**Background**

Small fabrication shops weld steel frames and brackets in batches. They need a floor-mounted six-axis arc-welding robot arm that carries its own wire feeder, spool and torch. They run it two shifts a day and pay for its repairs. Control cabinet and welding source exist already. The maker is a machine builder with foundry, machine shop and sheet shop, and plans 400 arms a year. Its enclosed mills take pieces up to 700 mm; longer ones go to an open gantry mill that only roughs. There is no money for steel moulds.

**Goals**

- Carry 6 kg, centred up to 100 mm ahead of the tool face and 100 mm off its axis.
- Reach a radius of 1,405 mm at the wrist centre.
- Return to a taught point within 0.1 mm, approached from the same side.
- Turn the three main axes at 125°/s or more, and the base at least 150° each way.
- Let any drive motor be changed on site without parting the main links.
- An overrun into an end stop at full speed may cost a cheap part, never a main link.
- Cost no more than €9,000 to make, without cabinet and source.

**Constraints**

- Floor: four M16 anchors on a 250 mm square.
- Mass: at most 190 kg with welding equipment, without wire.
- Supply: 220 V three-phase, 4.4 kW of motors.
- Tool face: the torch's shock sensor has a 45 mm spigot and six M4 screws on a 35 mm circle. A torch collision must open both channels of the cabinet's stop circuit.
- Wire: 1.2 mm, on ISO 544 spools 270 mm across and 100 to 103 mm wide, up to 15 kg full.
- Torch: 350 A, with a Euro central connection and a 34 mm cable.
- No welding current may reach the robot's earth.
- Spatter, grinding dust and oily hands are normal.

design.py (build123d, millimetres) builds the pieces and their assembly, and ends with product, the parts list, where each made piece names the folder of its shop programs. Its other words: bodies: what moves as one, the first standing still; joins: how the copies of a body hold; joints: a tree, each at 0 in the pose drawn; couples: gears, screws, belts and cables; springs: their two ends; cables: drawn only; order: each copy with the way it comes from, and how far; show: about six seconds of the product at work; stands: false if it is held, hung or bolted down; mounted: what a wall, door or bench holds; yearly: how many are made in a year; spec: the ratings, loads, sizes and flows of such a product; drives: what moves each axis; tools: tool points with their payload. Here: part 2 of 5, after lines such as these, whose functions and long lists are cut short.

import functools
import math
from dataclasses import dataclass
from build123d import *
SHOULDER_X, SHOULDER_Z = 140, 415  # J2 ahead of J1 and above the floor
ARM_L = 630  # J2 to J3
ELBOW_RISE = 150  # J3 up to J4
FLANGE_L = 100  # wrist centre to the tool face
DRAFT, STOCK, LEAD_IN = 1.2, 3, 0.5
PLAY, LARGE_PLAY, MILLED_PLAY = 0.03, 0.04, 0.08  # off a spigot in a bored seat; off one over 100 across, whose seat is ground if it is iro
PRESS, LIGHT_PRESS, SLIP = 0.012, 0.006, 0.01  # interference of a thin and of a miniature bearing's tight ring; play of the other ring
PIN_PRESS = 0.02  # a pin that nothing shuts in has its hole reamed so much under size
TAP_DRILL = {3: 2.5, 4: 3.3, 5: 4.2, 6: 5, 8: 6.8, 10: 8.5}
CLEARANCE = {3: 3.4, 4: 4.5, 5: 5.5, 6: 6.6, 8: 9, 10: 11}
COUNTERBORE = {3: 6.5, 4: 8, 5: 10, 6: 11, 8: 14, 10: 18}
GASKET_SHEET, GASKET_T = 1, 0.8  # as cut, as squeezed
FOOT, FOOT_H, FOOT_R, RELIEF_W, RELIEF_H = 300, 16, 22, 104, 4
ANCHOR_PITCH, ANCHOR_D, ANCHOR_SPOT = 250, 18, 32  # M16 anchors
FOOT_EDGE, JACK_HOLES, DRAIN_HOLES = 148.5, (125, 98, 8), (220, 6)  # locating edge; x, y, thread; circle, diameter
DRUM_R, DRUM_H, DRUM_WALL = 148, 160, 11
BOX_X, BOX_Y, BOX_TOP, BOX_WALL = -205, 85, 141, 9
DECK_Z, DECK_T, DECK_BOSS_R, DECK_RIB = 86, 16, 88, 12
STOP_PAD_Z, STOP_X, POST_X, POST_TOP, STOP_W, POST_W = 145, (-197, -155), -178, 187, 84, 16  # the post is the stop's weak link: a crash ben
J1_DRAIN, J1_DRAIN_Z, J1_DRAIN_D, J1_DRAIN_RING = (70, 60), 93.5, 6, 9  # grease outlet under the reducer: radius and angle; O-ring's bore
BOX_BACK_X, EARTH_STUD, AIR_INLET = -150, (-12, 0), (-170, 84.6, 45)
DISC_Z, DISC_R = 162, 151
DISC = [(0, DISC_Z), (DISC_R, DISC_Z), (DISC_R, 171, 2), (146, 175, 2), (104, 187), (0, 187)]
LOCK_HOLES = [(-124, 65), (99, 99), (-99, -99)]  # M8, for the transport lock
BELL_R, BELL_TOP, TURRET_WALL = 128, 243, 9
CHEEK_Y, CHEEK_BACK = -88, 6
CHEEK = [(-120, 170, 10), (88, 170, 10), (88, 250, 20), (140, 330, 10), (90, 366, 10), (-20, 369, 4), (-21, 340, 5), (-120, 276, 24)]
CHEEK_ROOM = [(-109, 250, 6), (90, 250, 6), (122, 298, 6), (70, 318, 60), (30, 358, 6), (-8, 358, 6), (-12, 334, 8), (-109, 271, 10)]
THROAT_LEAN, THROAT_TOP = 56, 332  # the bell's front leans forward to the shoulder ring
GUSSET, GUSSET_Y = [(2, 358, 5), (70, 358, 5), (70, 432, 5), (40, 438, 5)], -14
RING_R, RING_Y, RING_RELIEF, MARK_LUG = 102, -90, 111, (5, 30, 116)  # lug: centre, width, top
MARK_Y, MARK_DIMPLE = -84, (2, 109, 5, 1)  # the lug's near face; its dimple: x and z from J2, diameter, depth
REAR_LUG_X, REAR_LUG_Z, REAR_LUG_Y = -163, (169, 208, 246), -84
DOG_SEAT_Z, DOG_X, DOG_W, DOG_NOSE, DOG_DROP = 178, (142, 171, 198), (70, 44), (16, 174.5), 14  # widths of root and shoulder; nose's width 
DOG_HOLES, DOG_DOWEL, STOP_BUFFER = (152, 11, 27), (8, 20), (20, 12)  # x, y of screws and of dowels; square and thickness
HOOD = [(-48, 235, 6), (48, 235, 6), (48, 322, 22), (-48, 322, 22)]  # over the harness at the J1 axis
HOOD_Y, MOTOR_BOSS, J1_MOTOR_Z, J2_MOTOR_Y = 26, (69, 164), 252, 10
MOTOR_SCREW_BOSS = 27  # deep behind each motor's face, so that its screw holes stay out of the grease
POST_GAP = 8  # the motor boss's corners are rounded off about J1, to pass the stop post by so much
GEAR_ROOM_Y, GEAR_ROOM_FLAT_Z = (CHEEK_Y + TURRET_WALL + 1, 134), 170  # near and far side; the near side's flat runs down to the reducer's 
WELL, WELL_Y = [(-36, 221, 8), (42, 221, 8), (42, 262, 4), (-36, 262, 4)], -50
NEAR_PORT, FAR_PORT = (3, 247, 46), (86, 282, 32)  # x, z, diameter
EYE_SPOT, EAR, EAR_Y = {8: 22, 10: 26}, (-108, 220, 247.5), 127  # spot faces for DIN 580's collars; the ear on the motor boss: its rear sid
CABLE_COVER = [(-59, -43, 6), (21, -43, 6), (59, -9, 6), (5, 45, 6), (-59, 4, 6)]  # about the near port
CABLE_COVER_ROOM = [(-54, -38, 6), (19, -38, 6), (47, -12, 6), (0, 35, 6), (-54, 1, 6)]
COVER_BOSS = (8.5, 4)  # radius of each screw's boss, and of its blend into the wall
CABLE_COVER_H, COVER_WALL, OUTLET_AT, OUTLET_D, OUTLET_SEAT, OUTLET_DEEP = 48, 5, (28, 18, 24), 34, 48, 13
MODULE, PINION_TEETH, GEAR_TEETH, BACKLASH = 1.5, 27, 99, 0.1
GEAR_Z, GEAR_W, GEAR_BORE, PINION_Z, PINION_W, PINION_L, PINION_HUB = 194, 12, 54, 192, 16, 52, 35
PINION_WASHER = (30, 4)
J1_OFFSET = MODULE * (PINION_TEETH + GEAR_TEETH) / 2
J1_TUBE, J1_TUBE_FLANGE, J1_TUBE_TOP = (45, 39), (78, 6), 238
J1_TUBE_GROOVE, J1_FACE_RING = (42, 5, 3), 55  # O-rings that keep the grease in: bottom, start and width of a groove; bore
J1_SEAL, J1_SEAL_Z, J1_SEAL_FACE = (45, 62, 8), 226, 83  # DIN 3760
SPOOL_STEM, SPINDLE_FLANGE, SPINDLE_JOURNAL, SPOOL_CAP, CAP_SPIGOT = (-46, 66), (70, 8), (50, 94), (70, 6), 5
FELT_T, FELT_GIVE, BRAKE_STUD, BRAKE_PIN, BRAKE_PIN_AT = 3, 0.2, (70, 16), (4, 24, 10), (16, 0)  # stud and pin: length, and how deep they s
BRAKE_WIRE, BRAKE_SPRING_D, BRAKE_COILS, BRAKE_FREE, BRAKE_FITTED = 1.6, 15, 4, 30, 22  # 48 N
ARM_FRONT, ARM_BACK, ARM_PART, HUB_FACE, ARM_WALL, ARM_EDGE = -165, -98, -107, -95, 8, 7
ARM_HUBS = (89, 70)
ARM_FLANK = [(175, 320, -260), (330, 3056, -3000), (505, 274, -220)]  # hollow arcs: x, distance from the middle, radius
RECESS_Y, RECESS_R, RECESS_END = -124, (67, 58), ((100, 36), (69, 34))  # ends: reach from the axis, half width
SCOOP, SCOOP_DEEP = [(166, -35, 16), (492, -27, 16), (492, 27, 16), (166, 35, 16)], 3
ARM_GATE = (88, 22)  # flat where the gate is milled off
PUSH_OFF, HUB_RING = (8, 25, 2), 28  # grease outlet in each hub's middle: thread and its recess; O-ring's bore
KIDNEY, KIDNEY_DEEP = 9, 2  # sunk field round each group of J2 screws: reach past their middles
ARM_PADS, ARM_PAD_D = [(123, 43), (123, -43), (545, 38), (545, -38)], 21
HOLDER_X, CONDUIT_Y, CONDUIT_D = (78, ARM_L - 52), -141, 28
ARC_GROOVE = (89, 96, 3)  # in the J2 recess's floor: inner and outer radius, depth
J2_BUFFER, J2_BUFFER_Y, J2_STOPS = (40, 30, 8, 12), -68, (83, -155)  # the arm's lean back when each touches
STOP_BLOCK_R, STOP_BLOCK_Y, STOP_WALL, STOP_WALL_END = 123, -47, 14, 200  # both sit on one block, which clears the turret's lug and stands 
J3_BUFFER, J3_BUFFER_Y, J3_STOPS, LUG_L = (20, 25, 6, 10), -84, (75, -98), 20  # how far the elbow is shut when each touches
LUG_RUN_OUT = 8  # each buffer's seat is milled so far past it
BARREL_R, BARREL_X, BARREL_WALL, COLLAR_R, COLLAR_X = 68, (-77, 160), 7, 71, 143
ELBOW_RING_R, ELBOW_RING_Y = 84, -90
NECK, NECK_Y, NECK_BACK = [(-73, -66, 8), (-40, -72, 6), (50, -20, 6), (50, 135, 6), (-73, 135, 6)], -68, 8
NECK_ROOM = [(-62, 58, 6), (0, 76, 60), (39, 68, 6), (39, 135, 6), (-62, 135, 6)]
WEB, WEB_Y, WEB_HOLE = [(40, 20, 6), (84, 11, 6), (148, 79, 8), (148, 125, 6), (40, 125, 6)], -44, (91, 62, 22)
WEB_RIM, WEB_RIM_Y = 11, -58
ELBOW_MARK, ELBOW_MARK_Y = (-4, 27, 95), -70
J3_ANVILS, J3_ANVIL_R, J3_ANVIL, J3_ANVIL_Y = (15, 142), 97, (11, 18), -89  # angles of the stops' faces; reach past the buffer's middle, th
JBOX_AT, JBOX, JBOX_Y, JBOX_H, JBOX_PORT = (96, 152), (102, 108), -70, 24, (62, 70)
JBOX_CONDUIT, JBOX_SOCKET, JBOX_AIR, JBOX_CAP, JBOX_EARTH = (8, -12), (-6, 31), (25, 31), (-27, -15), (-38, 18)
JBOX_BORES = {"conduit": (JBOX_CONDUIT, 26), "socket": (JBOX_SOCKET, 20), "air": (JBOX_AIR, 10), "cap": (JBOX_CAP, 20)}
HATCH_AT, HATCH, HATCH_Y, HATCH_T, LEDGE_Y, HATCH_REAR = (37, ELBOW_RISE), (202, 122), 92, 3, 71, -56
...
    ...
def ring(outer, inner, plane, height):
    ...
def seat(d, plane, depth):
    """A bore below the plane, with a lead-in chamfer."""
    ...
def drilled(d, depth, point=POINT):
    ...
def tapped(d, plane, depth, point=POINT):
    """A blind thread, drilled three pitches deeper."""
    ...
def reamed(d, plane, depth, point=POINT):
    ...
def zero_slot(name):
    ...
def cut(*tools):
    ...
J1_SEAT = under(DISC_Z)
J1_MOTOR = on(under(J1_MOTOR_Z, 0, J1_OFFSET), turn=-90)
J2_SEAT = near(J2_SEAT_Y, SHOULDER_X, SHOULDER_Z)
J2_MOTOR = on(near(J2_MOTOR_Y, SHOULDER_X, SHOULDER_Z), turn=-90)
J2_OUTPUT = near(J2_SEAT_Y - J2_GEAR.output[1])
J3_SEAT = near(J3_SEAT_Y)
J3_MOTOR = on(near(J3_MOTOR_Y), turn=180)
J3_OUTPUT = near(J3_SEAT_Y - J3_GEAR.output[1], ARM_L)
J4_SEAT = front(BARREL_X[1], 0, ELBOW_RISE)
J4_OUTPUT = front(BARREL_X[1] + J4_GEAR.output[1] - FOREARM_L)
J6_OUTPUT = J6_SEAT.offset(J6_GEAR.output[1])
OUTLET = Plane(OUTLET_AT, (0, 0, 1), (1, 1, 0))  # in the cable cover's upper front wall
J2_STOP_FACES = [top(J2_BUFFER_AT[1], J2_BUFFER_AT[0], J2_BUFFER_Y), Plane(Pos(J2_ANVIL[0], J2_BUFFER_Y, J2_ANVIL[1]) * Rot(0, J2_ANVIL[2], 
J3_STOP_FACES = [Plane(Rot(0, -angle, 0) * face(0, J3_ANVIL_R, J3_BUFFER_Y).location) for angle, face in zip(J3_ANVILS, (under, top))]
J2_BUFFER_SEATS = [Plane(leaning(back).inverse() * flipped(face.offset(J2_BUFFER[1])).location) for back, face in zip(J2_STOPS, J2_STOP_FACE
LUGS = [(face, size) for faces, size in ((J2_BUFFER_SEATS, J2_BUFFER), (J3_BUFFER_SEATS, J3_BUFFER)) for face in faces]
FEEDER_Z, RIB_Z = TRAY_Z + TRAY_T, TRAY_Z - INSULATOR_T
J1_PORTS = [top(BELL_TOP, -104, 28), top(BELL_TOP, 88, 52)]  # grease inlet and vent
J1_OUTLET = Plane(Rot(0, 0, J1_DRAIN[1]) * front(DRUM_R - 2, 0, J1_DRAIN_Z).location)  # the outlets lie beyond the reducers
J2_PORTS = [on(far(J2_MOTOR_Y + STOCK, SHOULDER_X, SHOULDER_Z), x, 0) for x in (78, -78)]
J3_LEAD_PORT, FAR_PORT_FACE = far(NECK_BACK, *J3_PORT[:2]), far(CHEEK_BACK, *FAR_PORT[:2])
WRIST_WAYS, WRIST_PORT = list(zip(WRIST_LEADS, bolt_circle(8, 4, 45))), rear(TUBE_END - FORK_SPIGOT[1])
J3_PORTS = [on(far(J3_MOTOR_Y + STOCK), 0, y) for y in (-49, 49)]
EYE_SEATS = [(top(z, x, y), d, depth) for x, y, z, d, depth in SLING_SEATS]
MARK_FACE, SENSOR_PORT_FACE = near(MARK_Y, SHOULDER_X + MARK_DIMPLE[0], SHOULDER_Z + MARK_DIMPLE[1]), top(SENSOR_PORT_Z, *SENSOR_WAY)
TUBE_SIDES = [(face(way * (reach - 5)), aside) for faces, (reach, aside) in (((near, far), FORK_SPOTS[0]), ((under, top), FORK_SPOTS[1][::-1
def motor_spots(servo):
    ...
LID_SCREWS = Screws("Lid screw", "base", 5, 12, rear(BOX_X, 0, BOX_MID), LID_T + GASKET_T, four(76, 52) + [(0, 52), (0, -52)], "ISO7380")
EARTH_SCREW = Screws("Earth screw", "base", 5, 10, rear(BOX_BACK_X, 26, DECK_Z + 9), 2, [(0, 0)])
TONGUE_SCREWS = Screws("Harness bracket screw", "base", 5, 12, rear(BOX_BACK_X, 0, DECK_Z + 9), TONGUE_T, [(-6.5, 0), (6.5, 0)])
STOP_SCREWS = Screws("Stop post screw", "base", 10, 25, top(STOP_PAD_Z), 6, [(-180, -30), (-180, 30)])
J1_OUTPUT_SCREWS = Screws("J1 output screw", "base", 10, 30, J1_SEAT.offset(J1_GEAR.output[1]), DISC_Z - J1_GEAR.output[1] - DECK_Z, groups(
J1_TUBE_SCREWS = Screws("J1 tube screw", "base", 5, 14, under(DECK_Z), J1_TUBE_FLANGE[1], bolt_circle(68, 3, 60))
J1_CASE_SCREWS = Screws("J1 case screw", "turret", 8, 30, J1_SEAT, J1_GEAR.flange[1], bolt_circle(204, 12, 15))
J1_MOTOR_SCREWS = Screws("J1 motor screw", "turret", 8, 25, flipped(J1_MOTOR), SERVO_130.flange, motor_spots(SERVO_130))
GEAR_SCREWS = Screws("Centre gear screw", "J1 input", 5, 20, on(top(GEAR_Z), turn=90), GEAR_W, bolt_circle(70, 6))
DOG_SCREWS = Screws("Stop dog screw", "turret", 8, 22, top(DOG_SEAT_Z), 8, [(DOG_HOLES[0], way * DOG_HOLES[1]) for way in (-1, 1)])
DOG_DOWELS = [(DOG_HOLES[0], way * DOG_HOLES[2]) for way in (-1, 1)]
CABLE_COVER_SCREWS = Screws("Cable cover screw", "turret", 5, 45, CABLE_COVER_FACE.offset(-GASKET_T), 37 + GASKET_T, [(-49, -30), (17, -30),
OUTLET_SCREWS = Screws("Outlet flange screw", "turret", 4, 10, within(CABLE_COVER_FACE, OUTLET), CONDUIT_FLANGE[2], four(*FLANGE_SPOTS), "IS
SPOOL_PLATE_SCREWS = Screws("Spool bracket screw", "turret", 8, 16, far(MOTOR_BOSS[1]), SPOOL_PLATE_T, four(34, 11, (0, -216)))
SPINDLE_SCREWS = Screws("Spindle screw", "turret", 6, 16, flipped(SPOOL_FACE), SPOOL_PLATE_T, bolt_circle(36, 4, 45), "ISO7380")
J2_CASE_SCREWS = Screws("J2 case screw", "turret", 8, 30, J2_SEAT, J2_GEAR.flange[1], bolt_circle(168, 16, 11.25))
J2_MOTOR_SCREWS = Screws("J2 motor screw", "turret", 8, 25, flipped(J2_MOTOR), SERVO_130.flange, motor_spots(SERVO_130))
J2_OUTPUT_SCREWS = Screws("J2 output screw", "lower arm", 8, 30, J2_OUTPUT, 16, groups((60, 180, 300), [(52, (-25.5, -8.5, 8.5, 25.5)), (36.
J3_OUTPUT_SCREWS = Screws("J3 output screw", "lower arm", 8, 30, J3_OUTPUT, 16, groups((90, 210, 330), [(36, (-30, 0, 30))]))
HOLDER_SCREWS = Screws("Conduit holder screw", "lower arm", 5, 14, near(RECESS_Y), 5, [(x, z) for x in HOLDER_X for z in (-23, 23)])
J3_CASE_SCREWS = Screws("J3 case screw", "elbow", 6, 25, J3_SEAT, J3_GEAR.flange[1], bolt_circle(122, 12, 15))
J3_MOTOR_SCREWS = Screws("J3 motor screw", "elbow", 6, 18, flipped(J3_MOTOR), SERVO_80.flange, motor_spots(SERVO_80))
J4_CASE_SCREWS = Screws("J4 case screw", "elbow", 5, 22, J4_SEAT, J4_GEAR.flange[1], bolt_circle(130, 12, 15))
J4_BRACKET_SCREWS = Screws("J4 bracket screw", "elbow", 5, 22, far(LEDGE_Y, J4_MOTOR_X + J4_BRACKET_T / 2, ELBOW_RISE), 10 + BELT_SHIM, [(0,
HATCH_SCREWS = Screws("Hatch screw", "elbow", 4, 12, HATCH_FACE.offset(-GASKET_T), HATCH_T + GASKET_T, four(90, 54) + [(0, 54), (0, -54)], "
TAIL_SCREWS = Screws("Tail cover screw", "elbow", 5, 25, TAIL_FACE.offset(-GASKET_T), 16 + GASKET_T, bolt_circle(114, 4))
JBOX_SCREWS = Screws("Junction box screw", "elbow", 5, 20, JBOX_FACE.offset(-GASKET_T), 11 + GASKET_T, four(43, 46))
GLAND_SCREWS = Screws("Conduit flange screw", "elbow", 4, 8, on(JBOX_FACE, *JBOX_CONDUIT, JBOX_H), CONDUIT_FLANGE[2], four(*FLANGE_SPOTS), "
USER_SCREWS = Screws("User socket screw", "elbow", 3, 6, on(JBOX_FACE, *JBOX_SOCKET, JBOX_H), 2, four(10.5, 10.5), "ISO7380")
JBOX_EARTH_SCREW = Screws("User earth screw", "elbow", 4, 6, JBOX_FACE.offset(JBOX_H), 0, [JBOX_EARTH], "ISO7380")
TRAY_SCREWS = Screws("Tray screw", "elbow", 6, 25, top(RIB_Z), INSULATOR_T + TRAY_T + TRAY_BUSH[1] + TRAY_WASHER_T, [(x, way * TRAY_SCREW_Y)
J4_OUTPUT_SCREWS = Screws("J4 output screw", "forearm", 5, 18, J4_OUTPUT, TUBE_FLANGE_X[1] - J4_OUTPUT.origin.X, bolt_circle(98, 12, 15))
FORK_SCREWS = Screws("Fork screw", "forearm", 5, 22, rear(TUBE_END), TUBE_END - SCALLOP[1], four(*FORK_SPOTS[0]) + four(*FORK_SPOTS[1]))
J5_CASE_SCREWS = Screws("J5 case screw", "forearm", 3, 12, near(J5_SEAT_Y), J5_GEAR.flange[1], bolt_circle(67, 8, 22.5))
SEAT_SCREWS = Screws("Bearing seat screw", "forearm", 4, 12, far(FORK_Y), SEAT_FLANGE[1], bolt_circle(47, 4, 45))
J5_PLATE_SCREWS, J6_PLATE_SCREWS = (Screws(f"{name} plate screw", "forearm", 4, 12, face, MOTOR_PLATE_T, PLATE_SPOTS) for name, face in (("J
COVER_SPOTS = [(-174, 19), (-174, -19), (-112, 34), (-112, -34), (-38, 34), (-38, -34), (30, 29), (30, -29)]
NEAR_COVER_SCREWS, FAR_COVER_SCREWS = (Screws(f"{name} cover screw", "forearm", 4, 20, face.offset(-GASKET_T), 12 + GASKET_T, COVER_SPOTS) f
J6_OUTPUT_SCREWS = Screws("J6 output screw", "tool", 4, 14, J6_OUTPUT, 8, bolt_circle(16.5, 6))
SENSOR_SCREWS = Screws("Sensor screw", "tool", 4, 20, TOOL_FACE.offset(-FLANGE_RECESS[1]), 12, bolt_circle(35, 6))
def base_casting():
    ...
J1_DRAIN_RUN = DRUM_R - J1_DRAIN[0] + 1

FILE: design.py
def make_base():
    body, room = base_casting()
    with BuildPart() as base:
        add(body)
        cut(room)
        cut(rod(2 * FOOT, under(0), 10), rod(2 * FOOT, top(DRUM_H), 10), rod(2 * FOOT, rear(BOX_X), 10))  # soles, rim, lid face
        cut(prism(span(STOP_X[0] - 4, STOP_X[1] + 4, -STOP_W / 2 - 6, STOP_W / 2 + 6), top(STOP_PAD_Z), 5), rod(2 * DECK_BOSS_R - 10, under(DECK_Z), 5))
        cut(seat(J1_GEAR.output[0], top(DECK_Z + DECK_T + 3), DECK_Z + DECK_T + 3 - J1_OUTPUT_SCREWS.face.origin.Z), seat(J1_TUBE[0], under(DECK_Z), 20))
        for spot in four(ANCHOR_PITCH / 2, ANCHOR_PITCH / 2):
            cut(rod(ANCHOR_D, top(0), FOOT_H, spot), rod(ANCHOR_SPOT, top(FOOT_H - 1), 2, spot))
        cut(prism(span(-FOOT, FOOT, FOOT_EDGE, FOOT), top(0), FOOT_H), *[rod(JACK_HOLES[2], top(0), FOOT_H, spot) for spot in four(*JACK_HOLES[:2])])
        cut(*[rod(DRAIN_HOLES[1], top(DECK_Z - 1), DECK_T + 4, spot) for spot in bolt_circle(DRAIN_HOLES[0], 4, 22.5)])
        cut(*J1_OUTPUT_SCREWS.holes(), *J1_TUBE_SCREWS.threads(through=15), *STOP_SCREWS.threads(through=24), *LID_SCREWS.threads(point=118))
        cut(*EARTH_SCREW.threads(point=118), *TONGUE_SCREWS.threads(point=118), rod(JBOX_BORES["air"][1], far(BOX_Y, *AIR_INLET[::2]), -BOX_WALL - 4))
        cut(rod(J1_DRAIN_D, top(J1_DRAIN_Z), 10, polar(*J1_DRAIN)), rod(8, J1_OUTLET.offset(2), -14), turned([(0, 0), (TAP_DRILL[8] / 2, 0), *drilled(TAP_DRILL[8], J1_DRAIN_RUN, 118)], J1_OUTLET), zero_slot("J1 base"))
    return base.part


def throat(r, y_near, y_far, low):
    """The leaning front of the turret's bell."""
    cone = Solid.make_loft([top(low) * disc(2 * r).outer_wire(), top(THROAT_TOP, THROAT_LEAN) * disc(2 * r).outer_wire()], ruled=True)
    return cone & prism(span(80, 300, y_near, y_far), top(200), 200)


@functools.cache
def turret_casting():
    at, wall = (SHOULDER_X, SHOULDER_Z), TURRET_WALL
    j2, pad = near(0, *at), (0, J1_OFFSET)
    with BuildPart() as body:
        add(turned([(0, DISC_Z - 10), (DISC_R, DISC_Z - 10), *DISC[2:]]))
        add(turned([(0, 170), (BELL_R, 170), (BELL_R, BELL_TOP + 5, 12), (0, BELL_TOP + 5)]) & prism(span(-200, 200, CHEEK_Y, 200), top(160), 100))
        add(drafted(body.part, span(-200, 200, DISC_Z - STOCK - 3, BELL_TOP + 4), near(0)), mode=Mode.REPLACE)
        add(across(CHEEK, CHEEK_Y - 2, CHEEK_BACK, 5))
        add(throat(BELL_R - 2, CHEEK_Y, CHEEK_BACK, BELL_TOP - 7))
        add(drawn(outline(GUSSET), near(0), -GUSSET_Y, 3))
        cut(turned([(0, 81), (RING_RELIEF - 1, 81), (RING_RELIEF + 2, 95), (0, 95)], j2))
        add(drawn(disc(2 * RING_R + 2), j2, -RING_Y, 4))
        add(drawn(disc(2 * RING_R + 2), far(0, *at), CHEEK_BACK, 4))
        add(drawn(disc(176), far(0, *at), J2_MOTOR_Y + STOCK))
        add(drawn(oblong(MARK_LUG[1], 40, 4, (MARK_LUG[0], MARK_LUG[2] - 20)), j2, -MARK_Y, 2))
        add(across([(REAR_LUG_X, REAR_LUG_Z[0], 4), (-110, REAR_LUG_Z[0], 4), (-110, REAR_LUG_Z[1], 4), (REAR_LUG_X, REAR_LUG_Z[1], 4)], -32, 32, 2))
        add(across([(REAR_LUG_X + 1, 203, 4), (-110, 203, 4), (-110, REAR_LUG_Z[2], 4), (REAR_LUG_X + 1, REAR_LUG_Z[2], 4)], REAR_LUG_Y, 24, 2))
        add(drawn(span(EAR[0], 10 - MOTOR_BOSS[0], -EAR[2], -EAR[1], 4), far(0), EAR_Y, 1))
        add(across([(128, DISC_Z + 2, 3), (163, DISC_Z + 2, 3), (163, DOG_SEAT_Z + 3, 3), (128, DOG_SEAT_Z + 3, 3)], -DOG_W[0] / 2 - 3, DOG_W[0] / 2 + 3, 2))
        anvil, half = J2_BUFFER_Y * math.tan(math.radians(DRAFT)), J2_BUFFER[0] / 2 + 3
        add(drawn(outline([(anvil, -half, 4), (40, -half, 4), (40, 2 * half, 4), (anvil, half, 4)]), behind(J2_STOP_FACES[1], near(0)), 2 - CHEEK_Y))
        add(drawn(outline(seen_from_far(HOOD)), far(0), HOOD_Y, 5))
        boss = drawn(span(-MOTOR_BOSS[0] - 2, MOTOR_BOSS[0] + 2, -J1_MOTOR_Z - STOCK - 3, -168, 8), far(0), MOTOR_BOSS[1] + STOCK)
        add(boss & rod(2 * (-POST_X - POST_GAP), top(DISC_Z), 100))
    with BuildPart() as room:  # gear room, harness room and J2 reducer's room
        gears = turned([(0, DISC_Z - 10), (86, DISC_Z - 10), (86, 186), (BELL_R - wall, 186, 6), (BELL_R - wall, BELL_TOP - wall + 1, 6), (46, BELL_TOP - wall + 4, 3), (40, J1_SEAL_Z - 2), (0, J1_SEAL_Z - 2)])
        add(gears - prism(span(-200, 200, -200, GEAR_ROOM_Y[0]), top(GEAR_ROOM_FLAT_Z), 100))
        add(drawn(disc(104, pad), top(186), J1_MOTOR_Z + 8 - 186))
        add(prism(span(-56, 56, 60, GEAR_ROOM_Y[1], 14), top(186), J1_MOTOR_Z - MOTOR_SCREW_BOSS - 1 - 186))
        cut(prism(span(WELL[0][0] - 8, WELL[1][0] + 8, WELL[0][1] - 8, 270, 10), near(WELL_Y + 8), 60))
        cut(*[rod(26, top(J1_MOTOR_Z - MOTOR_SCREW_BOSS), 44, (x, J1_OFFSET + y)) for x, y in motor_spots(SERVO_130)])
        add(rod(J1_TUBE[1] - 1, top(J1_SEAL_Z - 4), 40))
        add(drawn(outline(CHEEK_ROOM), near(-4), -CHEEK_Y - 4 - wall, 4))
        cut(*[prism(oblong(18, 16, 5, (x, z + 1)), CABLE_COVER_SCREWS.face, -20) for x, z in CABLE_COVER_SCREWS.spots])  # bosses behind the cover's screws
        add(drawn(inset(outline(seen_from_far(HOOD)), 8) - span(-60, 60, -254, -200), far(-8), HOOD_Y))
        add(drawn(outline(WELL), near(WELL_Y), WELL_Y - CHEEK_Y - wall - 1))
        add(rod(NEAR_PORT[2], near(-70), 22, NEAR_PORT[:2]))
        add(rod(FAR_PORT[2], near(CHEEK_BACK + 1), 20, FAR_PORT[:2]))
        add(turned([(0, -J2_MOTOR_Y - 4), (50, -J2_MOTOR_Y - 4), (50, 12), (89, 12, 6), (89, 36, 6), (71, 42), (71, 65), (88, 65), (89, -RING_Y + 1), (0, -RING_Y + 1)], j2))
        cut(*[rod(20, J2_MOTOR, MOTOR_SCREW_BOSS, spot) for spot in motor_spots(SERVO_130)])
    return body.part, room.part


def motor_seat(servo):
    return oblong(servo.size + 2, servo.size + 2, servo.size / 12)


def cheek_face():
    """What the mill clears round the shoulder ring, for the cable cover's seat."""
    return (span(-145, 175, DISC[-1][1], 395, 11) - disc(2 * RING_RELIEF - 4, (SHOULDER_X, SHOULDER_Z))).faces()[0]


J2_PILOT_L, J3_PILOT_L = 23, 19  # the motors' pilots run right through, to be finished with the reducers' seats


def make_turret():
    body, room = turret_casting()
    with BuildPart() as turret:
        add(body)
        cut(room)
        cut(rod(2 * DISC_R + 2, J1_SEAT, 12), seat(J1_GEAR.spigot[0], J1_SEAT, J1_GEAR.spigot[1] + 1))
        cut(rod(J1_SEAL_FACE, under(J1_SEAL_Z), 4), seat(J1_SEAL[1], under(J1_SEAL_Z), J1_SEAL[2] + 0.5), rod(J1_GEAR.bore, top(J1_SEAL_Z), J1_TUBE_TOP + 2 - J1_SEAL_Z))
        cut(prism(span(-80, 80, HOOD_Y + 2, 180), top(J1_MOTOR_Z), 10), seat(SERVO_130.spigot[0], flipped(J1_MOTOR), 7))
        cut(prism(span(DOG_X[0] - 2, 170, -DOG_W[0] / 2 - 12, DOG_W[0] / 2 + 12), top(DOG_SEAT_Z), 5))
        cut(prism(cheek_face(), near(CHEEK_Y), 4), reamed(MARK_DIMPLE[2], MARK_FACE, MARK_DIMPLE[3]))
        cut(seat(J2_GEAR.flange[0] + 2, near(RING_Y, SHOULDER_X, SHOULDER_Z), J2_SEAT_Y - RING_Y), seat(J2_GEAR.spigot[0], J2_SEAT, J2_GEAR.spigot[1] + 1))
        cut(prism(motor_seat(SERVO_130), flipped(J2_MOTOR), 5), seat(SERVO_130.spigot[0], flipped(J2_MOTOR), J2_PILOT_L), rod(200, far(MOTOR_BOSS[1], 0, 210), 5))
        cut(*J1_CASE_SCREWS.threads(), *J1_MOTOR_SCREWS.threads(point=118), *J2_CASE_SCREWS.threads(), *J2_MOTOR_SCREWS.threads())
        cut(*DOG_SCREWS.threads(through=18), *CABLE_COVER_SCREWS.threads(), *SPOOL_PLATE_SCREWS.threads(point=118))
        cut(*[rod(8, top(DISC_Z), 20, spot) for spot in LOCK_HOLES])
        cut(*[rod(DOG_DOWEL[0] - PIN_PRESS, DOG_SCREWS.face, -18, spot) for spot in DOG_DOWELS], zero_slot("J1 turret"), zero_slot("J2 turret"))
        for face, d, depth in EYE_SEATS:
            cut(rod(EYE_SPOT[d], face, 8), tapped(d, face, depth, 118))
        for port in J1_PORTS:
            cut(rod(14, port, 8), rod(6, port, -16))
        for port in J2_PORTS:
            cut(rod(6, port, -29))
    return turret.part


def arm_outline(grow=0):
    lower = [(x, -z, r) for x, z, r in ARM_FLANK]
    return wrap([(0, 0, ARM_HUBS[0]), *lower, (ARM_L, 0, ARM_HUBS[1]), *ARM_FLANK[::-1]], grow)


def arm_recesses():
    (reach2, half2), (reach3, half3) = RECESS_END
    return [wrap([(0, 0, RECESS_R[0]), (reach2 - 12, 12 - half2, 12), (reach2 - 12, half2 - 12, 12)]),
            wrap([(ARM_L, 0, RECESS_R[1]), (ARM_L - reach3 + 12, half3 - 12, 12), (ARM_L - reach3 + 12, 12 - half3, 12)])]


def stop_block():
    """From the one J2 buffer's seat to the other's, with stock on both, as seen from the far side."""
    half, (back, forward) = J2_BUFFER[0] / 2 + 2, [behind(face, far(0)) for face in J2_BUFFER_SEATS]
    corners = [(back, -STOCK, half), (back, -STOCK, -half), (forward, LUG_L, half), (forward, -STOCK, half), (forward, -STOCK, -half)]
    block = outline([tuple(far(0).to_local_coords(on(*corner).origin))[:2] for corner in corners]) - disc(2 * STOP_BLOCK_R)
    return inset(inset(block.faces()[0], 4), -4)


@functools.cache
def arm_casting():
    deep = RECESS_Y - ARM_FRONT
    with BuildPart() as body:
        add(drawn(arm_outline(), near(ARM_PART), ARM_PART - ARM_FRONT, ARM_EDGE))
        add(drawn(arm_outline(), far(ARM_PART), ARM_BACK - ARM_PART, 5))
        for x, r in zip((0, ARM_L), ARM_HUBS):
            add(drawn(disc(2 * r - 14, (x, 0)), far(ARM_BACK - 1), HUB_FACE + STOCK - ARM_BACK + 1))
        add(drawn(stop_block(), far(ARM_BACK - 1), STOP_BLOCK_Y - ARM_BACK + 1, 2))
        for face, (d, *_) in LUGS[2:]:  # for the J3 buffers
            add(drawn(span(-2.5, LUG_L, -d / 2 - 0.5, d / 2 + 0.5, 4), behind(face, far(ARM_BACK - 1)), face.origin.Y + d / 2 + 2 - ARM_BACK, 2))
        cut(drawn(outline(SCOOP), far(ARM_FRONT), SCOOP_DEEP, draft=70))
        for pad in ARM_PADS:
            add(drawn(disc(ARM_PAD_D + 1, pad), near(ARM_FRONT + 1), 2.5, draft=20))
    with BuildPart() as room:
        for recess in arm_recesses():
            add(drawn(recess, far(ARM_FRONT - 1), deep + 1, 3, draft=2))
        for k in range(0, len(J2_OUTPUT_SCREWS.spots), 6):
            group = J2_OUTPUT_SCREWS.spots[k:k + 6]
            add(drawn(wrap([(*spot, KIDNEY + 0.5) for spot in group[:4] + group[:3:-1]]), far(RECESS_Y - 1), KIDNEY_DEEP + 1, draft=15))
        inner, outer, sunk = ARC_GROOVE
        groove = turned([(inner, -1), (outer, -1), (outer - 1, sunk, 1), (inner + 1, sunk, 1)], far(RECESS_Y))
        add(groove & prism(inset(arm_recesses()[0], 4.5), far(RECESS_Y - 1), sunk + 1))
        ends = RECESS_END[0][0] + ARM_WALL + 1, ARM_L - RECESS_END[1][0] - ARM_WALL - 1
        for start, wall in ((ends[0], STOP_WALL), (STOP_WALL_END, ARM_WALL)):
            hollow = prism(arm_outline(-ARM_WALL - 0.5) & span(start, ends[1], -100, 100), near(ARM_BACK - wall), ARM_BACK - ARM_FRONT - wall - ARM_WALL - 2)
            add(hollow.fillet(5, hollow.edges().filter_by(lambda e: abs(e.center().Z) > 20 and e.bounding_box().size.Y < 1)))
        add(prism(oblong(CONDUIT_D + 4, 38, 12), front(ends[0] - 20, CONDUIT_Y), ends[1] - ends[0] + 40))
    return body.part, room.part


def make_lower_arm():
    body, room = arm_casting()
    with BuildPart() as arm:
        add(body)
        cut(room)
        for x, r, gear, face in zip((0, ARM_L), ARM_HUBS, (J2_GEAR, J3_GEAR), (J2_OUTPUT, J3_OUTPUT)):
            cut(rod(2 * r, far(HUB_FACE, x), 5), seat(gear.output[0], far(HUB_FACE, x), HUB_FACE - face.origin.Y))
            cut(rod(PUSH_OFF[0], face, 30), turned([(0, 0), (PUSH_OFF[1] / 2, 0), *drilled(*PUSH_OFF[1:], 118)], flipped(face)))
        cut(prism(span(-100, -ARM_GATE[0], -30, 30), far(ARM_PART - ARM_GATE[1]), 40))
        cut(*J2_OUTPUT_SCREWS.holes(sunk=12), *J3_OUTPUT_SCREWS.holes(sunk=12), *HOLDER_SCREWS.threads(point=118))
        for face, (d, _, stud, length) in LUGS:
            cut(prism(span(-6, 0, -d / 2 - LUG_RUN_OUT, d / 2 + LUG_RUN_OUT), behind(face, far(ARM_BACK + 0.5)), 60), tapped(stud, face, length + 2, 118))
        cut(zero_slot("J2 arm"), zero_slot("J3 arm"))
    return arm.part


@functools.cache
def elbow_casting():
    axis, (back, nose) = front(0, 0, ELBOW_RISE), BARREL_X
    inside = BARREL_R - BARREL_WALL
    with BuildPart() as body:
        barrel = turned([(0, back - 6), (BARREL_R, back - 6), (BARREL_R, COLLAR_X - 3), (COLLAR_R, COLLAR_X, 3), (COLLAR_R, nose + 6), (0, nose + 6)], axis)
        add(drafted(barrel, span(back - STOCK - 1.5, nose + STOCK + 1.5, 0, 300), near(0)))
        add(across(NECK, NECK_Y, NECK_BACK, 4))
        add(across(WEB, WEB_Y, NECK_BACK - 2, 4))
        add(drawn(outline([WEB[1][:2] + (4,), WEB[2][:2] + (4,), (WEB[2][0], WEB[2][1] + 1.5 * WEB_RIM, 4), (WEB[1][0] - WEB_RIM, WEB[1][1] + WEB_RIM / 2, 4)]), near(0), -WEB_RIM_Y, 3))
        for face, way in zip(J3_STOP_FACES, (1, -1)):  # where the J3 buffers land
            lean = J3_BUFFER_Y * math.tan(math.radians(DRAFT))
            add(drawn(span(lean, J3_ANVIL[1], *sorted((-way * (J3_ANVIL[0] - lean), way * 20)), 3), behind(face, near(0)), -J3_ANVIL_Y))
        add(drawn(disc(2 * ELBOW_RING_R), near(0), -ELBOW_RING_Y, 4))
        add(drawn(disc(2 * ELBOW_RING_R), far(0), NECK_BACK + 1, 4))
        add(drawn(disc(120), far(0), J3_MOTOR_Y + STOCK))
        add(drawn(oblong(ELBOW_MARK[1], 30, 4, (ELBOW_MARK[0], 15 - ELBOW_MARK[2])), near(0), -ELBOW_MARK_Y, 2))
        add(drawn(oblong(JBOX[0] + 5, JBOX[1] + 5, 10, JBOX_AT), near(0), STOCK - JBOX_Y))
        add(drawn(oblong(HATCH[0] + 5, HATCH[1] + 5, 10, (HATCH_AT[0], -HATCH_AT[1])), far(0), HATCH_Y + STOCK))
        for x in TRAY_RIBS:
            w, high = TRAY_RIB[0] / 2 + 1, RIB_Z + STOCK
            add(across([(x - w, 198, 3), (x + w, 198, 3), (x + w, high, 3), (x - w, high, 3)], -TRAY_RIB[1], TRAY_RIB[1], 2))
        add(turned([(0, 0), (9, 0), (5, BARREL_R + 2, 1), (0, BARREL_R + 2)], near(0, 15, ELBOW_RISE + 5)))  # blind boss
    with BuildPart() as room:
        add(turned([(0, back - 6), (50, back - 6), (50, back + 16), (inside, back + 26, 5), (inside, nose - 46, 5), (53.5, nose - 36), (53.5, nose + 6), (0, nose + 6)], axis))
        add(drawn(outline(NECK_ROOM), near(0), -NECK_Y - BARREL_WALL - 2, 4) - prism(span(-100, 100, 104, 200), near(-30), 50))
        add(prism(oblong(*JBOX_PORT, 10, JBOX_AT), near(-30), -JBOX_Y - 30 + STOCK + 1))
        add(prism(span(HATCH_REAR + 2, 124, -ELBOW_RISE - 36, -ELBOW_RISE + 36, 8), far(20), HATCH_Y))
        add(prism(span(HATCH_REAR, 126, -ELBOW_RISE - 48, -ELBOW_RISE + 48, 12), far(LEDGE_Y + 2), 30))
        add(prism(span(HATCH_REAR, J4_MOTOR_X - 10, -ELBOW_RISE - 50, -ELBOW_RISE + 50, 12), far(20), LEDGE_Y - 16))
        add(turned([(0, -J3_MOTOR_Y - 4), (31, -J3_MOTOR_Y - 4), (31, 6), (62, 6, 6), (62, 36, 6), (51, 44), (51, 67), (64, 67), (65, -ELBOW_RING_Y + 1), (0, -ELBOW_RING_Y + 1)], near(0)))
    return body.part, room.part


JBOX_SEAT = oblong(JBOX[0] + 14, JBOX[1] + 14, 10.5)

def make_elbow_housing():
    body, room = elbow_casting()
    with BuildPart() as housing:
        add(body)
        cut(room)
        cut(rod(2 * COLLAR_R + 10, J4_SEAT, 8), seat(J4_GEAR.spigot[0], J4_SEAT, J4_GEAR.spigot[1] + 8), rod(2 * BARREL_R + 10, TAIL_SCREWS.face, 8))
        cut(seat(J3_GEAR.flange[0] + 2, near(ELBOW_RING_Y), J3_SEAT_Y - ELBOW_RING_Y), seat(J3_GEAR.spigot[0], J3_SEAT, J3_GEAR.spigot[1] + 1))
        cut(prism(motor_seat(SERVO_80), flipped(J3_MOTOR), 5), seat(SERVO_80.spigot[0], flipped(J3_MOTOR), J3_PILOT_L))
        cut(prism(JBOX_SEAT, JBOX_SCREWS.face, 5), prism(oblong(HATCH[0] + 8, HATCH[1] + 8), HATCH_SCREWS.face, 5), rod(300, top(RIB_Z, 80), 5))
        cut(prism(oblong(24, 98, 4), J4_BRACKET_SCREWS.face, HATCH_Y - LEDGE_Y), rod(WEB_HOLE[2], near(20), 80, WEB_HOLE[:2]), rod(J3_PORT[2], J3_LEAD_PORT, -12), rod(J3_PORT[2] + 6, J3_LEAD_PORT, 4))
        cut(*J3_CASE_SCREWS.threads(), *J3_MOTOR_SCREWS.threads(), *J4_CASE_SCREWS.threads(), *J4_BRACKET_SCREWS.threads())
        cut(*TAIL_SCREWS.threads(), *JBOX_SCREWS.threads(), *HATCH_SCREWS.threads(), *TRAY_SCREWS.threads())
        cut(rod(SENSOR_PORT[1], SENSOR_PORT_FACE, 4), rod(SENSOR_PORT[0], SENSOR_PORT_FACE, -14), zero_slot("J3 elbow"), zero_slot("J4 elbow"))
        for port in J3_PORTS:
            cut(rod(6, port, -25))
    return housing.part


@functools.cache
def tube_casting():
    (back, shoulder), r = TUBE_FLANGE_X, TUBE_FLANGE_R
    with BuildPart() as body:
        add(Solid.make_loft([oval(*row) for row in TUBE_ROWS]))
        add(turned([(0, back - 6), (r + 2, back - 6), (r + 2, shoulder + 2), (44, shoulder + 4, 4), (38, shoulder + 18), (0, shoulder + 18)], front(0)))
        add(drafted(body.part, span(back - STOCK - 1.5, TUBE_END + STOCK + 1, -100, 100), top(0)), mode=Mode.REPLACE)
    wide, narrow = TUBE_BORE[0] / 2, TUBE_BORE[1] / 2
    room = turned([(0, back - 6), (12, back - 6), (12, back + 17), (wide, back + 24, 4), (wide - 1, -290), (narrow, -262), (narrow, TUBE_END + 6), (0, TUBE_END + 6)], front(0))
    return body.part, room


def scallops(aside):
    """Those at the corners are open to the side."""
    edges = aside - SCALLOP[2] / 2, FORK_Y if aside == FORK_SPOTS[1][0] else aside + SCALLOP[2] / 2
    return [span(*SCALLOP[:2], *sorted(way * edge for edge in edges), 2.6) for way in (-1, 1)]


def make_forearm_tube():
    body, room = tube_casting()
    (back, shoulder), r = TUBE_FLANGE_X, TUBE_FLANGE_R
    with BuildPart() as tube:
        add(body)
        cut(room)
        cut(rod(130, rear(back), 8), rod(130, front(TUBE_END), 8), ring(130, 2 * r, front(back), 30), ring(130, 87, front(shoulder), 8))
        cut(seat(J4_GEAR.output[0], rear(back), J4_OUTPUT.origin.X - back), rod(J4_TUBE_COLLAR[0] + 0.2, J4_OUTPUT, J4_TUBE_COLLAR[1]), rod(J4_TUBE[0], J4_OUTPUT, 18), seat(FORK_SPIGOT[0], front(TUBE_END), FORK_SPIGOT[1] + 1))
        for floor, aside in TUBE_SIDES:
            cut(*[prism(pocket, floor, 25) for pocket in scallops(aside)])
        cut(*J4_OUTPUT_SCREWS.holes(), *FORK_SCREWS.holes(), reamed(FORK_DOWEL[0], front(TUBE_END, FORK_DOWEL_Y), FORK_DOWEL[1] / 2 + 1), zero_slot("J4 tube"))
    return tube.part


@functools.cache
def fork_casting():
    half, (_, w, h, full) = FORK_Y + 2, TUBE_ROWS[-1]
    with BuildPart() as body:
        add(prism(outline(WRIST_SIDE), near(half + 2), 2 * half + 4))
        add(rod(2 * FORK_BOSS_R, near(half + 2), 2 * half + 4))
        add(Solid.make_loft([oval(TUBE_END - 10, w, h, full), oval(-190, w, h, full), oval(-170, w + 1, h - 0.5, full), oval(-148, w + 1, h - 3, full)]))
        add(drafted(body.part, span(TUBE_END - FORK_SPIGOT[1] - STOCK, 100, -half - 1, half + 1), top(0)), mode=Mode.REPLACE)
        gap = span(CROTCH_X - 1.5, 80, -FORK_GAP - 1.2, FORK_GAP + 1.2, 8)
        cut(drawn(gap, under(56), 56), drawn(gap, top(-56), 56))
    with BuildPart() as room:
        add(prism(span(*FORK_WINDOW[:2], -FORK_WINDOW[2], FORK_WINDOW[2], 4), near(half + 3), 2 * half + 6))
        add(prism(span(FORK_WINDOW[0] - 1, FORK_WINDOW[1] - 1, -FORK_ROOM[1], FORK_ROOM[1], 12), near(FORK_ROOM[0]), 2 * FORK_ROOM[0]))
        add(turned([(0, TUBE_END - 10), (FORK_CORE / 2, TUBE_END - 10), (FORK_CORE / 2, TUBE_END + 14), (30, TUBE_END + 26), (30, FORK_WINDOW[0] + 6), (0, FORK_WINDOW[0] + 6)], front(0)))
    return body.part, room.part


def make_wrist_fork():
    body, room = fork_casting()
    with BuildPart() as fork:
        add(body)
        cut(room)
        cut(rod(600, near(-FORK_Y), 8), rod(600, far(FORK_Y), 8))
        cut(turned([(0, FORK_SPIGOT[1]), (FORK_SPIGOT[0] / 2 - LEAD_IN, FORK_SPIGOT[1]), ((FORK_SPIGOT[0] - MILLED_PLAY) / 2, FORK_SPIGOT[1] - LEAD_IN), ((FORK_SPIGOT[0] - MILLED_PLAY) / 2, 0), (70, 0), (70, 12), (0, 12)], rear(TUBE_END)))
        cut(rod(J5_GEAR.flange[0] + 0.6, near(J5_SEAT_Y), 12), seat(J5_GEAR.spigot[0], near(J5_SEAT_Y), 10), seat(SEAT_PILOT, far(FORK_Y), 20))
        cut(seat(FORK_PORT[0], WRIST_PORT, FORK_PORT[1] + 1), reamed(FORK_DOWEL[0], rear(TUBE_END, FORK_DOWEL_Y), FORK_DOWEL[1] / 2 + 1), zero_slot("J5 fork"))
        cut(*FORK_SCREWS.threads(), *J5_CASE_SCREWS.threads(through=10), *SEAT_SCREWS.threads())
        cut(*J5_PLATE_SCREWS.threads(), *J6_PLATE_SCREWS.threads(), *NEAR_COVER_SCREWS.threads(), *FAR_COVER_SCREWS.threads())
    return fork.part


def with_bosses(face, spots, r, corner=2):
    """A cover's hollow, less a boss round each screw."""
    with BuildSketch() as hollow:
        add(face)
        with Locations(spots):
            Circle(r, mode=Mode.SUBTRACT)
    return inset(inset(hollow.face(), corner), -corner)


@functools.cache
def wrist_cover_casting():
    shape, rim = outline(WRIST_SIDE), top(-2)
    with BuildPart() as body:
        add(drawn(shape, rim, WRIST_COVER_H + 2))
        chamfer(body.faces().sort_by(Axis.Z)[-1].edges(), WRIST_COVER_BEVEL)
        fillet(body.faces().sort_by(Axis.Z)[-1].edges(), 4)
    with BuildPart() as room:
        add(drawn(inset(shape, WRIST_COVER_WALL), rim, WRIST_COVER_H - 1.5, WRIST_COVER_BEVEL + 2))
        cut(*[drawn(disc(14, spot), under(WRIST_COVER_H), WRIST_COVER_H + 3) for spot in seen_from_far(COVER_SPOTS)])
    return body.part, room.part


def screw_holes(screws, below=GASKET_T):
    """Counterbored holes in a cover whose rim lies on z = 0, so far above the threads."""
    grip = screws.grip - below
    return [tool for spot in screws.spots for tool in (rod(CLEARANCE[screws.d], top(0), grip, spot), rod(COUNTERBORE[screws.d], top(grip), 50, spot))]


def make_wrist_cover():
    body, room = wrist_cover_casting()
    with BuildPart() as cover:
        add(body)
        cut(room, rod(500, under(0), 3))
        cut(*screw_holes(NEAR_COVER_SCREWS))
    return cover.part


@functools.cache
def tail_casting():
    r, wall = BARREL_R, COVER_WALL
    body = turned([(0, -2), (r, -2), (r - 0.2, 3, 8), (TAIL_R - 1, TAIL_L, 9), (0, TAIL_L)])
    with BuildPart() as room:
        add(turned([(0, -2), (r - wall - 1, -2), (r - wall - 1.2, 2), (TAIL_R - wall + 1, TAIL_L - wall, 5), (0, TAIL_L - wall)]))
        cut(*[drawn(disc(20, spot), under(50), 53) for spot in TAIL_SCREWS.spots])
    return body, room.part


def make_tail_cover():
    body, room = tail_casting()
    with BuildPart() as tail:
        add(body)
        cut(room, rod(200, under(0), 3))
        cut(*screw_holes(TAIL_SCREWS))
    return tail.part


def octagon(w, h, corner_w, corner_h, r):
    half = [(w - corner_w, -h, r), (w, corner_h - h, r), (w, h - corner_h, r), (w - corner_w, h, r)]
    return outline(half + [(-x, -y, r) for x, y, r in half])


JBOX_ROOM, JBOX_FLANGE = octagon(JBOX[0] / 2 - 7, JBOX[1] / 2 - 7, 13, 17, 6), JBOX_SCREWS.grip - GASKET_T + 1


@functools.cache
def junction_box_casting():
    w, h, flange = JBOX[0] / 2, JBOX[1] / 2, JBOX_FLANGE
    with BuildPart() as body:
        add(drawn(oblong(*JBOX, 9), top(-2), flange + 2, 2))
        add(drawn(octagon(w - 2.5, h - 2.5, 14, 19, 5), top(flange - 1), JBOX_H + 3 - flange, draft=12))
    return body.part, drawn(JBOX_ROOM, top(-2), JBOX_H - 4, 3, draft=5)


def make_junction_box():
    body, room = junction_box_casting()
    with BuildPart() as box:
        add(body)
        cut(room, rod(200, under(0), 3), rod(200, top(JBOX_H), 3))
        cut(*screw_holes(JBOX_SCREWS), *[rod(d, top(JBOX_H), -8, at) for at, d in JBOX_BORES.values()])
        cut(*[rod(screws.d, top(JBOX_H, *at), -8, spot) for screws, at in ((GLAND_SCREWS, JBOX_CONDUIT), (USER_SCREWS, JBOX_SOCKET), (JBOX_EARTH_SCREW, (0, 0))) for spot in screws.spots])
    return box.part


def cable_cover_hollow():
    return with_bosses(outline(CABLE_COVER_ROOM), CABLE_COVER_SCREWS.spots, *COVER_BOSS)


@functools.cache
def cable_cover_casting():
    rim = top(-2)
    return drawn(outline(CABLE_COVER), rim, CABLE_COVER_H + 2, 3), drawn(cable_cover_hollow(), rim, CABLE_COVER_H + 2 - COVER_WALL, 2.5)


def make_cable_cover():
    body, room = cable_cover_casting()
    with BuildPart() as cover:
        add(body)
        cut(room, rod(300, under(0), 3))
        cut(prism(oblong(2 * CABLE_COVER_H, OUTLET_SEAT), OUTLET, 5), rod(OUTLET_D, OUTLET, -OUTLET_DEEP), *screw_holes(CABLE_COVER_SCREWS))
        cut(*[rod(OUTLET_SCREWS.d, OUTLET, -OUTLET_DEEP, spot) for spot in OUTLET_SCREWS.spots])
    return cover.part


# ==== Turned pieces: outside and inside as (r, z), each from its lower end up
def spigot(d):
    return (d - (LARGE_PLAY if d > 100 else PLAY)) / 2


def from_profiles(outside, inside):
    return turned(outside + inside[::-1])


C = LEAD_IN
PINION_R, GEAR_R = MODULE * (PINION_TEETH / 2 + 1), MODULE * (GEAR_TEETH / 2 + 1)
CENTRE_GEAR = [(GEAR_R, 0), (GEAR_R, GEAR_W)], [(GEAR_BORE / 2 + C, 0), (GEAR_BORE / 2, C), (GEAR_BORE / 2, GEAR_W)]
PINION = ([(PINION_R, 0), (PINION_R, PINION_W), (PINION_HUB / 2 + 0.8, PINION_W), (PINION_HUB / 2, PINION_W + 0.8), (PINION_HUB / 2, PINION_L - C), (PINION_HUB / 2 - C, PINION_L)],
          [(SERVO_130.shaft[0] / 2, 0), (SERVO_130.shaft[0] / 2, PINION_L - C), (SERVO_130.shaft[0] / 2 + C, PINION_L)])
END_WASHER = [(PINION_WASHER[0] / 2, 0), (PINION_WASHER[0] / 2, PINION_WASHER[1])], [(3.3, 0), (3.3, PINION_WASHER[1] - 3.5), (6.8, PINION_WASHER[1])]
BUSH_TIP = 0.2 - TRAY_T
SHOULDER_BUSH = ([(TRAY_BUSH[2] / 2 - C, BUSH_TIP), (TRAY_BUSH[2] / 2, BUSH_TIP + C), (TRAY_BUSH[2] / 2, 0), (TRAY_BUSH[0] / 2, 0), (TRAY_BUSH[0] / 2, TRAY_BUSH[1])],
                 [(BUSH_BORE / 2, BUSH_TIP), (BUSH_BORE / 2, TRAY_BUSH[1])])
J1_TUBE_L = J1_TUBE_TOP - DECK_Z
J1_CABLE_TUBE = ([(J1_TUBE_FLANGE[0] / 2, -J1_TUBE_FLANGE[1]), (J1_TUBE_FLANGE[0] / 2, 0), (spigot(J1_TUBE[0]), 0), (spigot(J1_TUBE[0]), J1_TUBE_L - 3), (J1_TUBE[0] / 2 - 1.5, J1_TUBE_L)],
                 [(J1_TUBE[1] / 2 + 2, -J1_TUBE_FLANGE[1]), (J1_TUBE[1] / 2, 2 - J1_TUBE_FLANGE[1]), (J1_TUBE[1] / 2, J1_TUBE_L - C), (J1_TUBE[1] / 2 + C, J1_TUBE_L)])
J4_CABLE_TUBE = ([(J4_TUBE[0] / 2 - C, -J4_TUBE_L[0]), (spigot(J4_TUBE[0]), C - J4_TUBE_L[0]), (spigot(J4_TUBE[0]), 0), (J4_TUBE_COLLAR[0] / 2, 0), (J4_TUBE_COLLAR[0] / 2, J4_TUBE_COLLAR[1]),
                  (spigot(J4_TUBE[0]), J4_TUBE_COLLAR[1]), (spigot(J4_TUBE[0]), J4_TUBE_L[1] - C), (J4_TUBE[0] / 2 - C, J4_TUBE_L[1])],
                 [(J4_TUBE[1] / 2 + 1, -J4_TUBE_L[0]), (J4_TUBE[1] / 2, 1 - J4_TUBE_L[0]), (J4_TUBE[1] / 2, J4_TUBE_L[1] - 1), (J4_TUBE[1] / 2 + 1, J4_TUBE_L[1])])
SPINDLE_L, SPINDLE_R = SPINDLE_FLANGE[1] + SPINDLE_JOURNAL[1], SPINDLE_JOURNAL[0] / 2
SPINDLE = [(SPINDLE_FLANGE[0] / 2, 0), (SPINDLE_FLANGE[0] / 2, SPINDLE_FLANGE[1]), (SPINDLE_R, SPINDLE_FLANGE[1]), (SPINDLE_R, SPINDLE_L - 2), (SPINDLE_R - 2, SPINDLE_L)], [(0, 0), (0, SPINDLE_L)]
SPINDLE_CAP = ([(SPINDLE_R - 1, -CAP_SPIGOT), (SPINDLE_R, 1 - CAP_SPIGOT), (SPINDLE_R, 0), (SPOOL_CAP[0] / 2, 0), (SPOOL_CAP[0] / 2, SPOOL_CAP[1] - 2), (SPOOL_CAP[0] / 2 - 2, SPOOL_CAP[1])],
               [(CLEARANCE[8] / 2, -CAP_SPIGOT), (CLEARANCE[8] / 2, SPOOL_CAP[1])])
SEAT_TIP, SEAT_END = BODY_Y - WRIST_BEARING[2], FORK_Y + SEAT_FLANGE[1]  # along y from the wrist centre
OUTER_BEARING_Y, PRELOAD_GAP, FLOAT = SEAT_END - SHAFT_BEARING[2] - 2, 0.8, 0.5  # room for the wave washer, and for the thin bearing to float
# Each bearing has one tight ring: the thin one its outer, the J6 shaft's their inner
JOURNAL, SEAT_BORE, BODY_BORE = WRIST_BEARING[0] - SLIP, SHAFT_BEARING[1] + SLIP, WRIST_BEARING[1] - PRESS
BEARING_SEAT = ([(WRIST_BEARING[0] / 2 - C, SEAT_TIP), (JOURNAL / 2, SEAT_TIP + C), (JOURNAL / 2, BODY_Y + FLOAT), (16.2, BODY_Y + FLOAT), (16.2, FORK_GAP), (SEAT_PILOT / 2 - C, FORK_GAP), (spigot(SEAT_PILOT), FORK_GAP + C),
                 (spigot(SEAT_PILOT), FORK_Y), (SEAT_FLANGE[0] / 2, FORK_Y), (SEAT_FLANGE[0] / 2, SEAT_END)],
                [(SHAFT_BEARING[1] / 2 + C, SEAT_TIP), (SEAT_BORE / 2, SEAT_TIP + C), (SEAT_BORE / 2, SEAT_TIP + SHAFT_BEARING[2]), (6.5, SEAT_TIP + SHAFT_BEARING[2]), (6.5, OUTER_BEARING_Y - PRELOAD_GAP),
                 (SEAT_BORE / 2, OUTER_BEARING_Y - PRELOAD_GAP), (SEAT_BORE / 2, SEAT_END - C), (SHAFT_BEARING[1] / 2 + C, SEAT_END)])
SHAFT_Y, SHAFT_SEAT_END, SHAFT_SEAT, SHAFT_END = (8, 70), OUTER_BEARING_Y + SHAFT_BEARING[2], J6_SHAFT_D + LIGHT_PRESS, J6_SHAFT_D - 0.01
SHAFT_RELIEF = J6_SHAFT_D - 0.1, SEAT_TIP + SHAFT_BEARING[2]  # between the bearings: diameter, start
KEY_SEATS = [Plane((J6_SHAFT_D / 2 - WRIST_KEY[2], 0, y), (0, 0, 1), (1, 0, 0)) for y in SHAFT_KEYS_Y]
KEY_RUN = (WRIST_KEY[1] - WRIST_KEY[0]) / 2
J6_SHAFT = ([(SHAFT_END / 2 - C, SHAFT_Y[0]), (SHAFT_END / 2, SHAFT_Y[0] + C), (SHAFT_END / 2, MITRE_BACK), (5.2, MITRE_BACK), (5.2, SEAT_TIP), (SHAFT_SEAT / 2, SEAT_TIP), (SHAFT_SEAT / 2, SHAFT_RELIEF[1]),
             (SHAFT_RELIEF[0] / 2, SHAFT_RELIEF[1]), (SHAFT_RELIEF[0] / 2, OUTER_BEARING_Y), (SHAFT_SEAT / 2, OUTER_BEARING_Y), (SHAFT_SEAT / 2, SHAFT_SEAT_END),
             (SHAFT_END / 2, SHAFT_SEAT_END), (SHAFT_END / 2, SHAFT_Y[1] - C), (SHAFT_END / 2 - C, SHAFT_Y[1])], [(0, SHAFT_Y[0]), (0, SHAFT_Y[1])])
FLANGE_H, FLANGE_LIP, DOWEL, DOWEL_AT = FLANGE_L + J6_OUTPUT.origin.Z, 3, (4, 10), polar(17.5, 30)  # z = 0 on the reducer's output
TOOL_FLANGE = ([(FLANGE_NECK / 2 - C, -FLANGE_LIP), (FLANGE_NECK / 2, C - FLANGE_LIP), (FLANGE_NECK / 2, FLANGE_H - FLANGE_T), (FLANGE_D / 2, FLANGE_H - FLANGE_T), (FLANGE_D / 2, FLANGE_H - C), (FLANGE_D / 2 - C, FLANGE_H)],
               [(J6_GEAR.output[0] / 2 + C, -FLANGE_LIP), (J6_GEAR.output[0] / 2, C - FLANGE_LIP), (J6_GEAR.output[0] / 2, 0), (4, 0), (4, J6_OUTPUT_SCREWS.grip), (FLANGE_BORE / 2, J6_OUTPUT_SCREWS.grip),
                (FLANGE_BORE / 2, FLANGE_H - FLANGE_RECESS[1]), (FLANGE_RECESS[0] / 2, FLANGE_H - FLANGE_RECESS[1]), (FLANGE_RECESS[0] / 2, FLANGE_H - C), (FLANGE_RECESS[0] / 2 + C, FLANGE_H)])


def make_centre_gear():
    with BuildPart() as gear:
        extrude(involute(GEAR_TEETH, MODULE, BACKLASH), GEAR_W)
        cut(seat(GEAR_BORE, under(0), GEAR_W))
        with Locations(GEAR_SCREWS.spots):
            Hole(CLEARANCE[5] / 2)
    return gear.part


def keyway(servo, low, high):
    return prism(span(0, servo.shaft[0] / 2 + servo.key[1] + 0.3, -servo.key[0] / 2, servo.key[0] / 2), top(low), high - low)


def shaft_key(servo, start, length):
    """As it stands out of a bought shaft."""
    return prism(span(0, servo.shaft[0] / 2 + servo.key[1], -servo.key[0] / 2, servo.key[0] / 2), top(start), length)


def make_pinion():
    with BuildPart() as pinion:
        extrude(involute(PINION_TEETH, MODULE, BACKLASH), PINION_W)
        add(turned([(0, PINION_W), *PINION[0][2:], (0, PINION_L)]))
        cut(seat(SERVO_130.shaft[0], top(PINION_L), PINION_L), keyway(SERVO_130, 0, PINION_L))
    return pinion.part


def make_pinion_washer():
    with BuildPart() as washer:
        add(from_profiles(*END_WASHER))
    return washer.part


@functools.cache
def make_tray_bush():
    with BuildPart() as bush:
        add(from_profiles(*SHOULDER_BUSH))
    return bush.part


@functools.cache
def make_tray_washer():
    with BuildPart() as washer:
        add(ring(TRAY_BUSH[0], BUSH_BORE, top(0), TRAY_WASHER_T))
    return washer.part


def make_j1_cable_tube():
    with BuildPart() as tube:
        add(from_profiles(*J1_CABLE_TUBE))
        cut(ring(J1_TUBE[0] + 1, J1_TUBE_GROOVE[0], top(J1_TUBE_GROOVE[1]), J1_TUBE_GROOVE[2]))
        with Locations(seen_from_far(J1_TUBE_SCREWS.spots)):
            Hole(CLEARANCE[5] / 2, J1_TUBE_FLANGE[1])
    return tube.part


def make_j4_cable_tube():
    with BuildPart() as tube:
        add(from_profiles(*J4_CABLE_TUBE))
    return tube.part


def make_spindle():
    with BuildPart() as spindle:
        add(from_profiles(*SPINDLE))
        cut(tapped(8, top(SPINDLE_L), BRAKE_STUD[1] + 2, 118), reamed(BRAKE_PIN[0] - PIN_PRESS, top(SPINDLE_L, *BRAKE_PIN_AT), BRAKE_PIN[2] + 1, 118))
        cut(*[tapped(6, under(0, *spot), SPINDLE_SCREWS.depth, 118) for spot in SPINDLE_SCREWS.spots])
    return spindle.part


def make_spindle_cap():
    with BuildPart() as cap:
        add(from_profiles(*SPINDLE_CAP))
        with Locations([BRAKE_PIN_AT]):
            Hole(CLEARANCE[BRAKE_PIN[0]] / 2)
    return cap.part


def make_spool_spring():
    with BuildPart() as spring:
        add(ring(BRAKE_SPRING_D, BRAKE_SPRING_D - 2 * BRAKE_WIRE, top(0), BRAKE_FITTED))
    return spring.part


def make_bearing_seat():
    with BuildPart() as housing:
        add(from_profiles(*BEARING_SEAT))
        with Locations(top(SEAT_END)), Locations(SEAT_SCREWS.spots):
            Hole(CLEARANCE[4] / 2, SEAT_FLANGE[1])
    return housing.part


def make_j6_shaft():
    with BuildPart() as shaft:
        add(from_profiles(*J6_SHAFT))
        cut(*[prism(slot(-KEY_RUN, KEY_RUN, WRIST_KEY[0]), floor, 2) for floor in KEY_SEATS])
    return shaft.part


def make_tool_flange():
    floor = top(FLANGE_H - FLANGE_RECESS[1])
    with BuildPart() as flange:
        add(from_profiles(*TOOL_FLANGE))
        cut(*[rod(CLEARANCE[4], top(0), J6_OUTPUT_SCREWS.grip, spot) for spot in J6_OUTPUT_SCREWS.spots])
        cut(*[tapped(4, on(floor, *spot), SENSOR_SCREWS.depth) for spot in SENSOR_SCREWS.spots], reamed(DOWEL[0], on(floor, *DOWEL_AT), 8), zero_slot("J6 flange"))
    return flange.part


# ==== Milled pieces
BODY_SIDE = [(0, 0, BODY_R), (2 - BODY_Y, NOSE_Z + 2, 2), (BODY_Y - 2, NOSE_Z + 2, 2)]
NOSE_L = 12
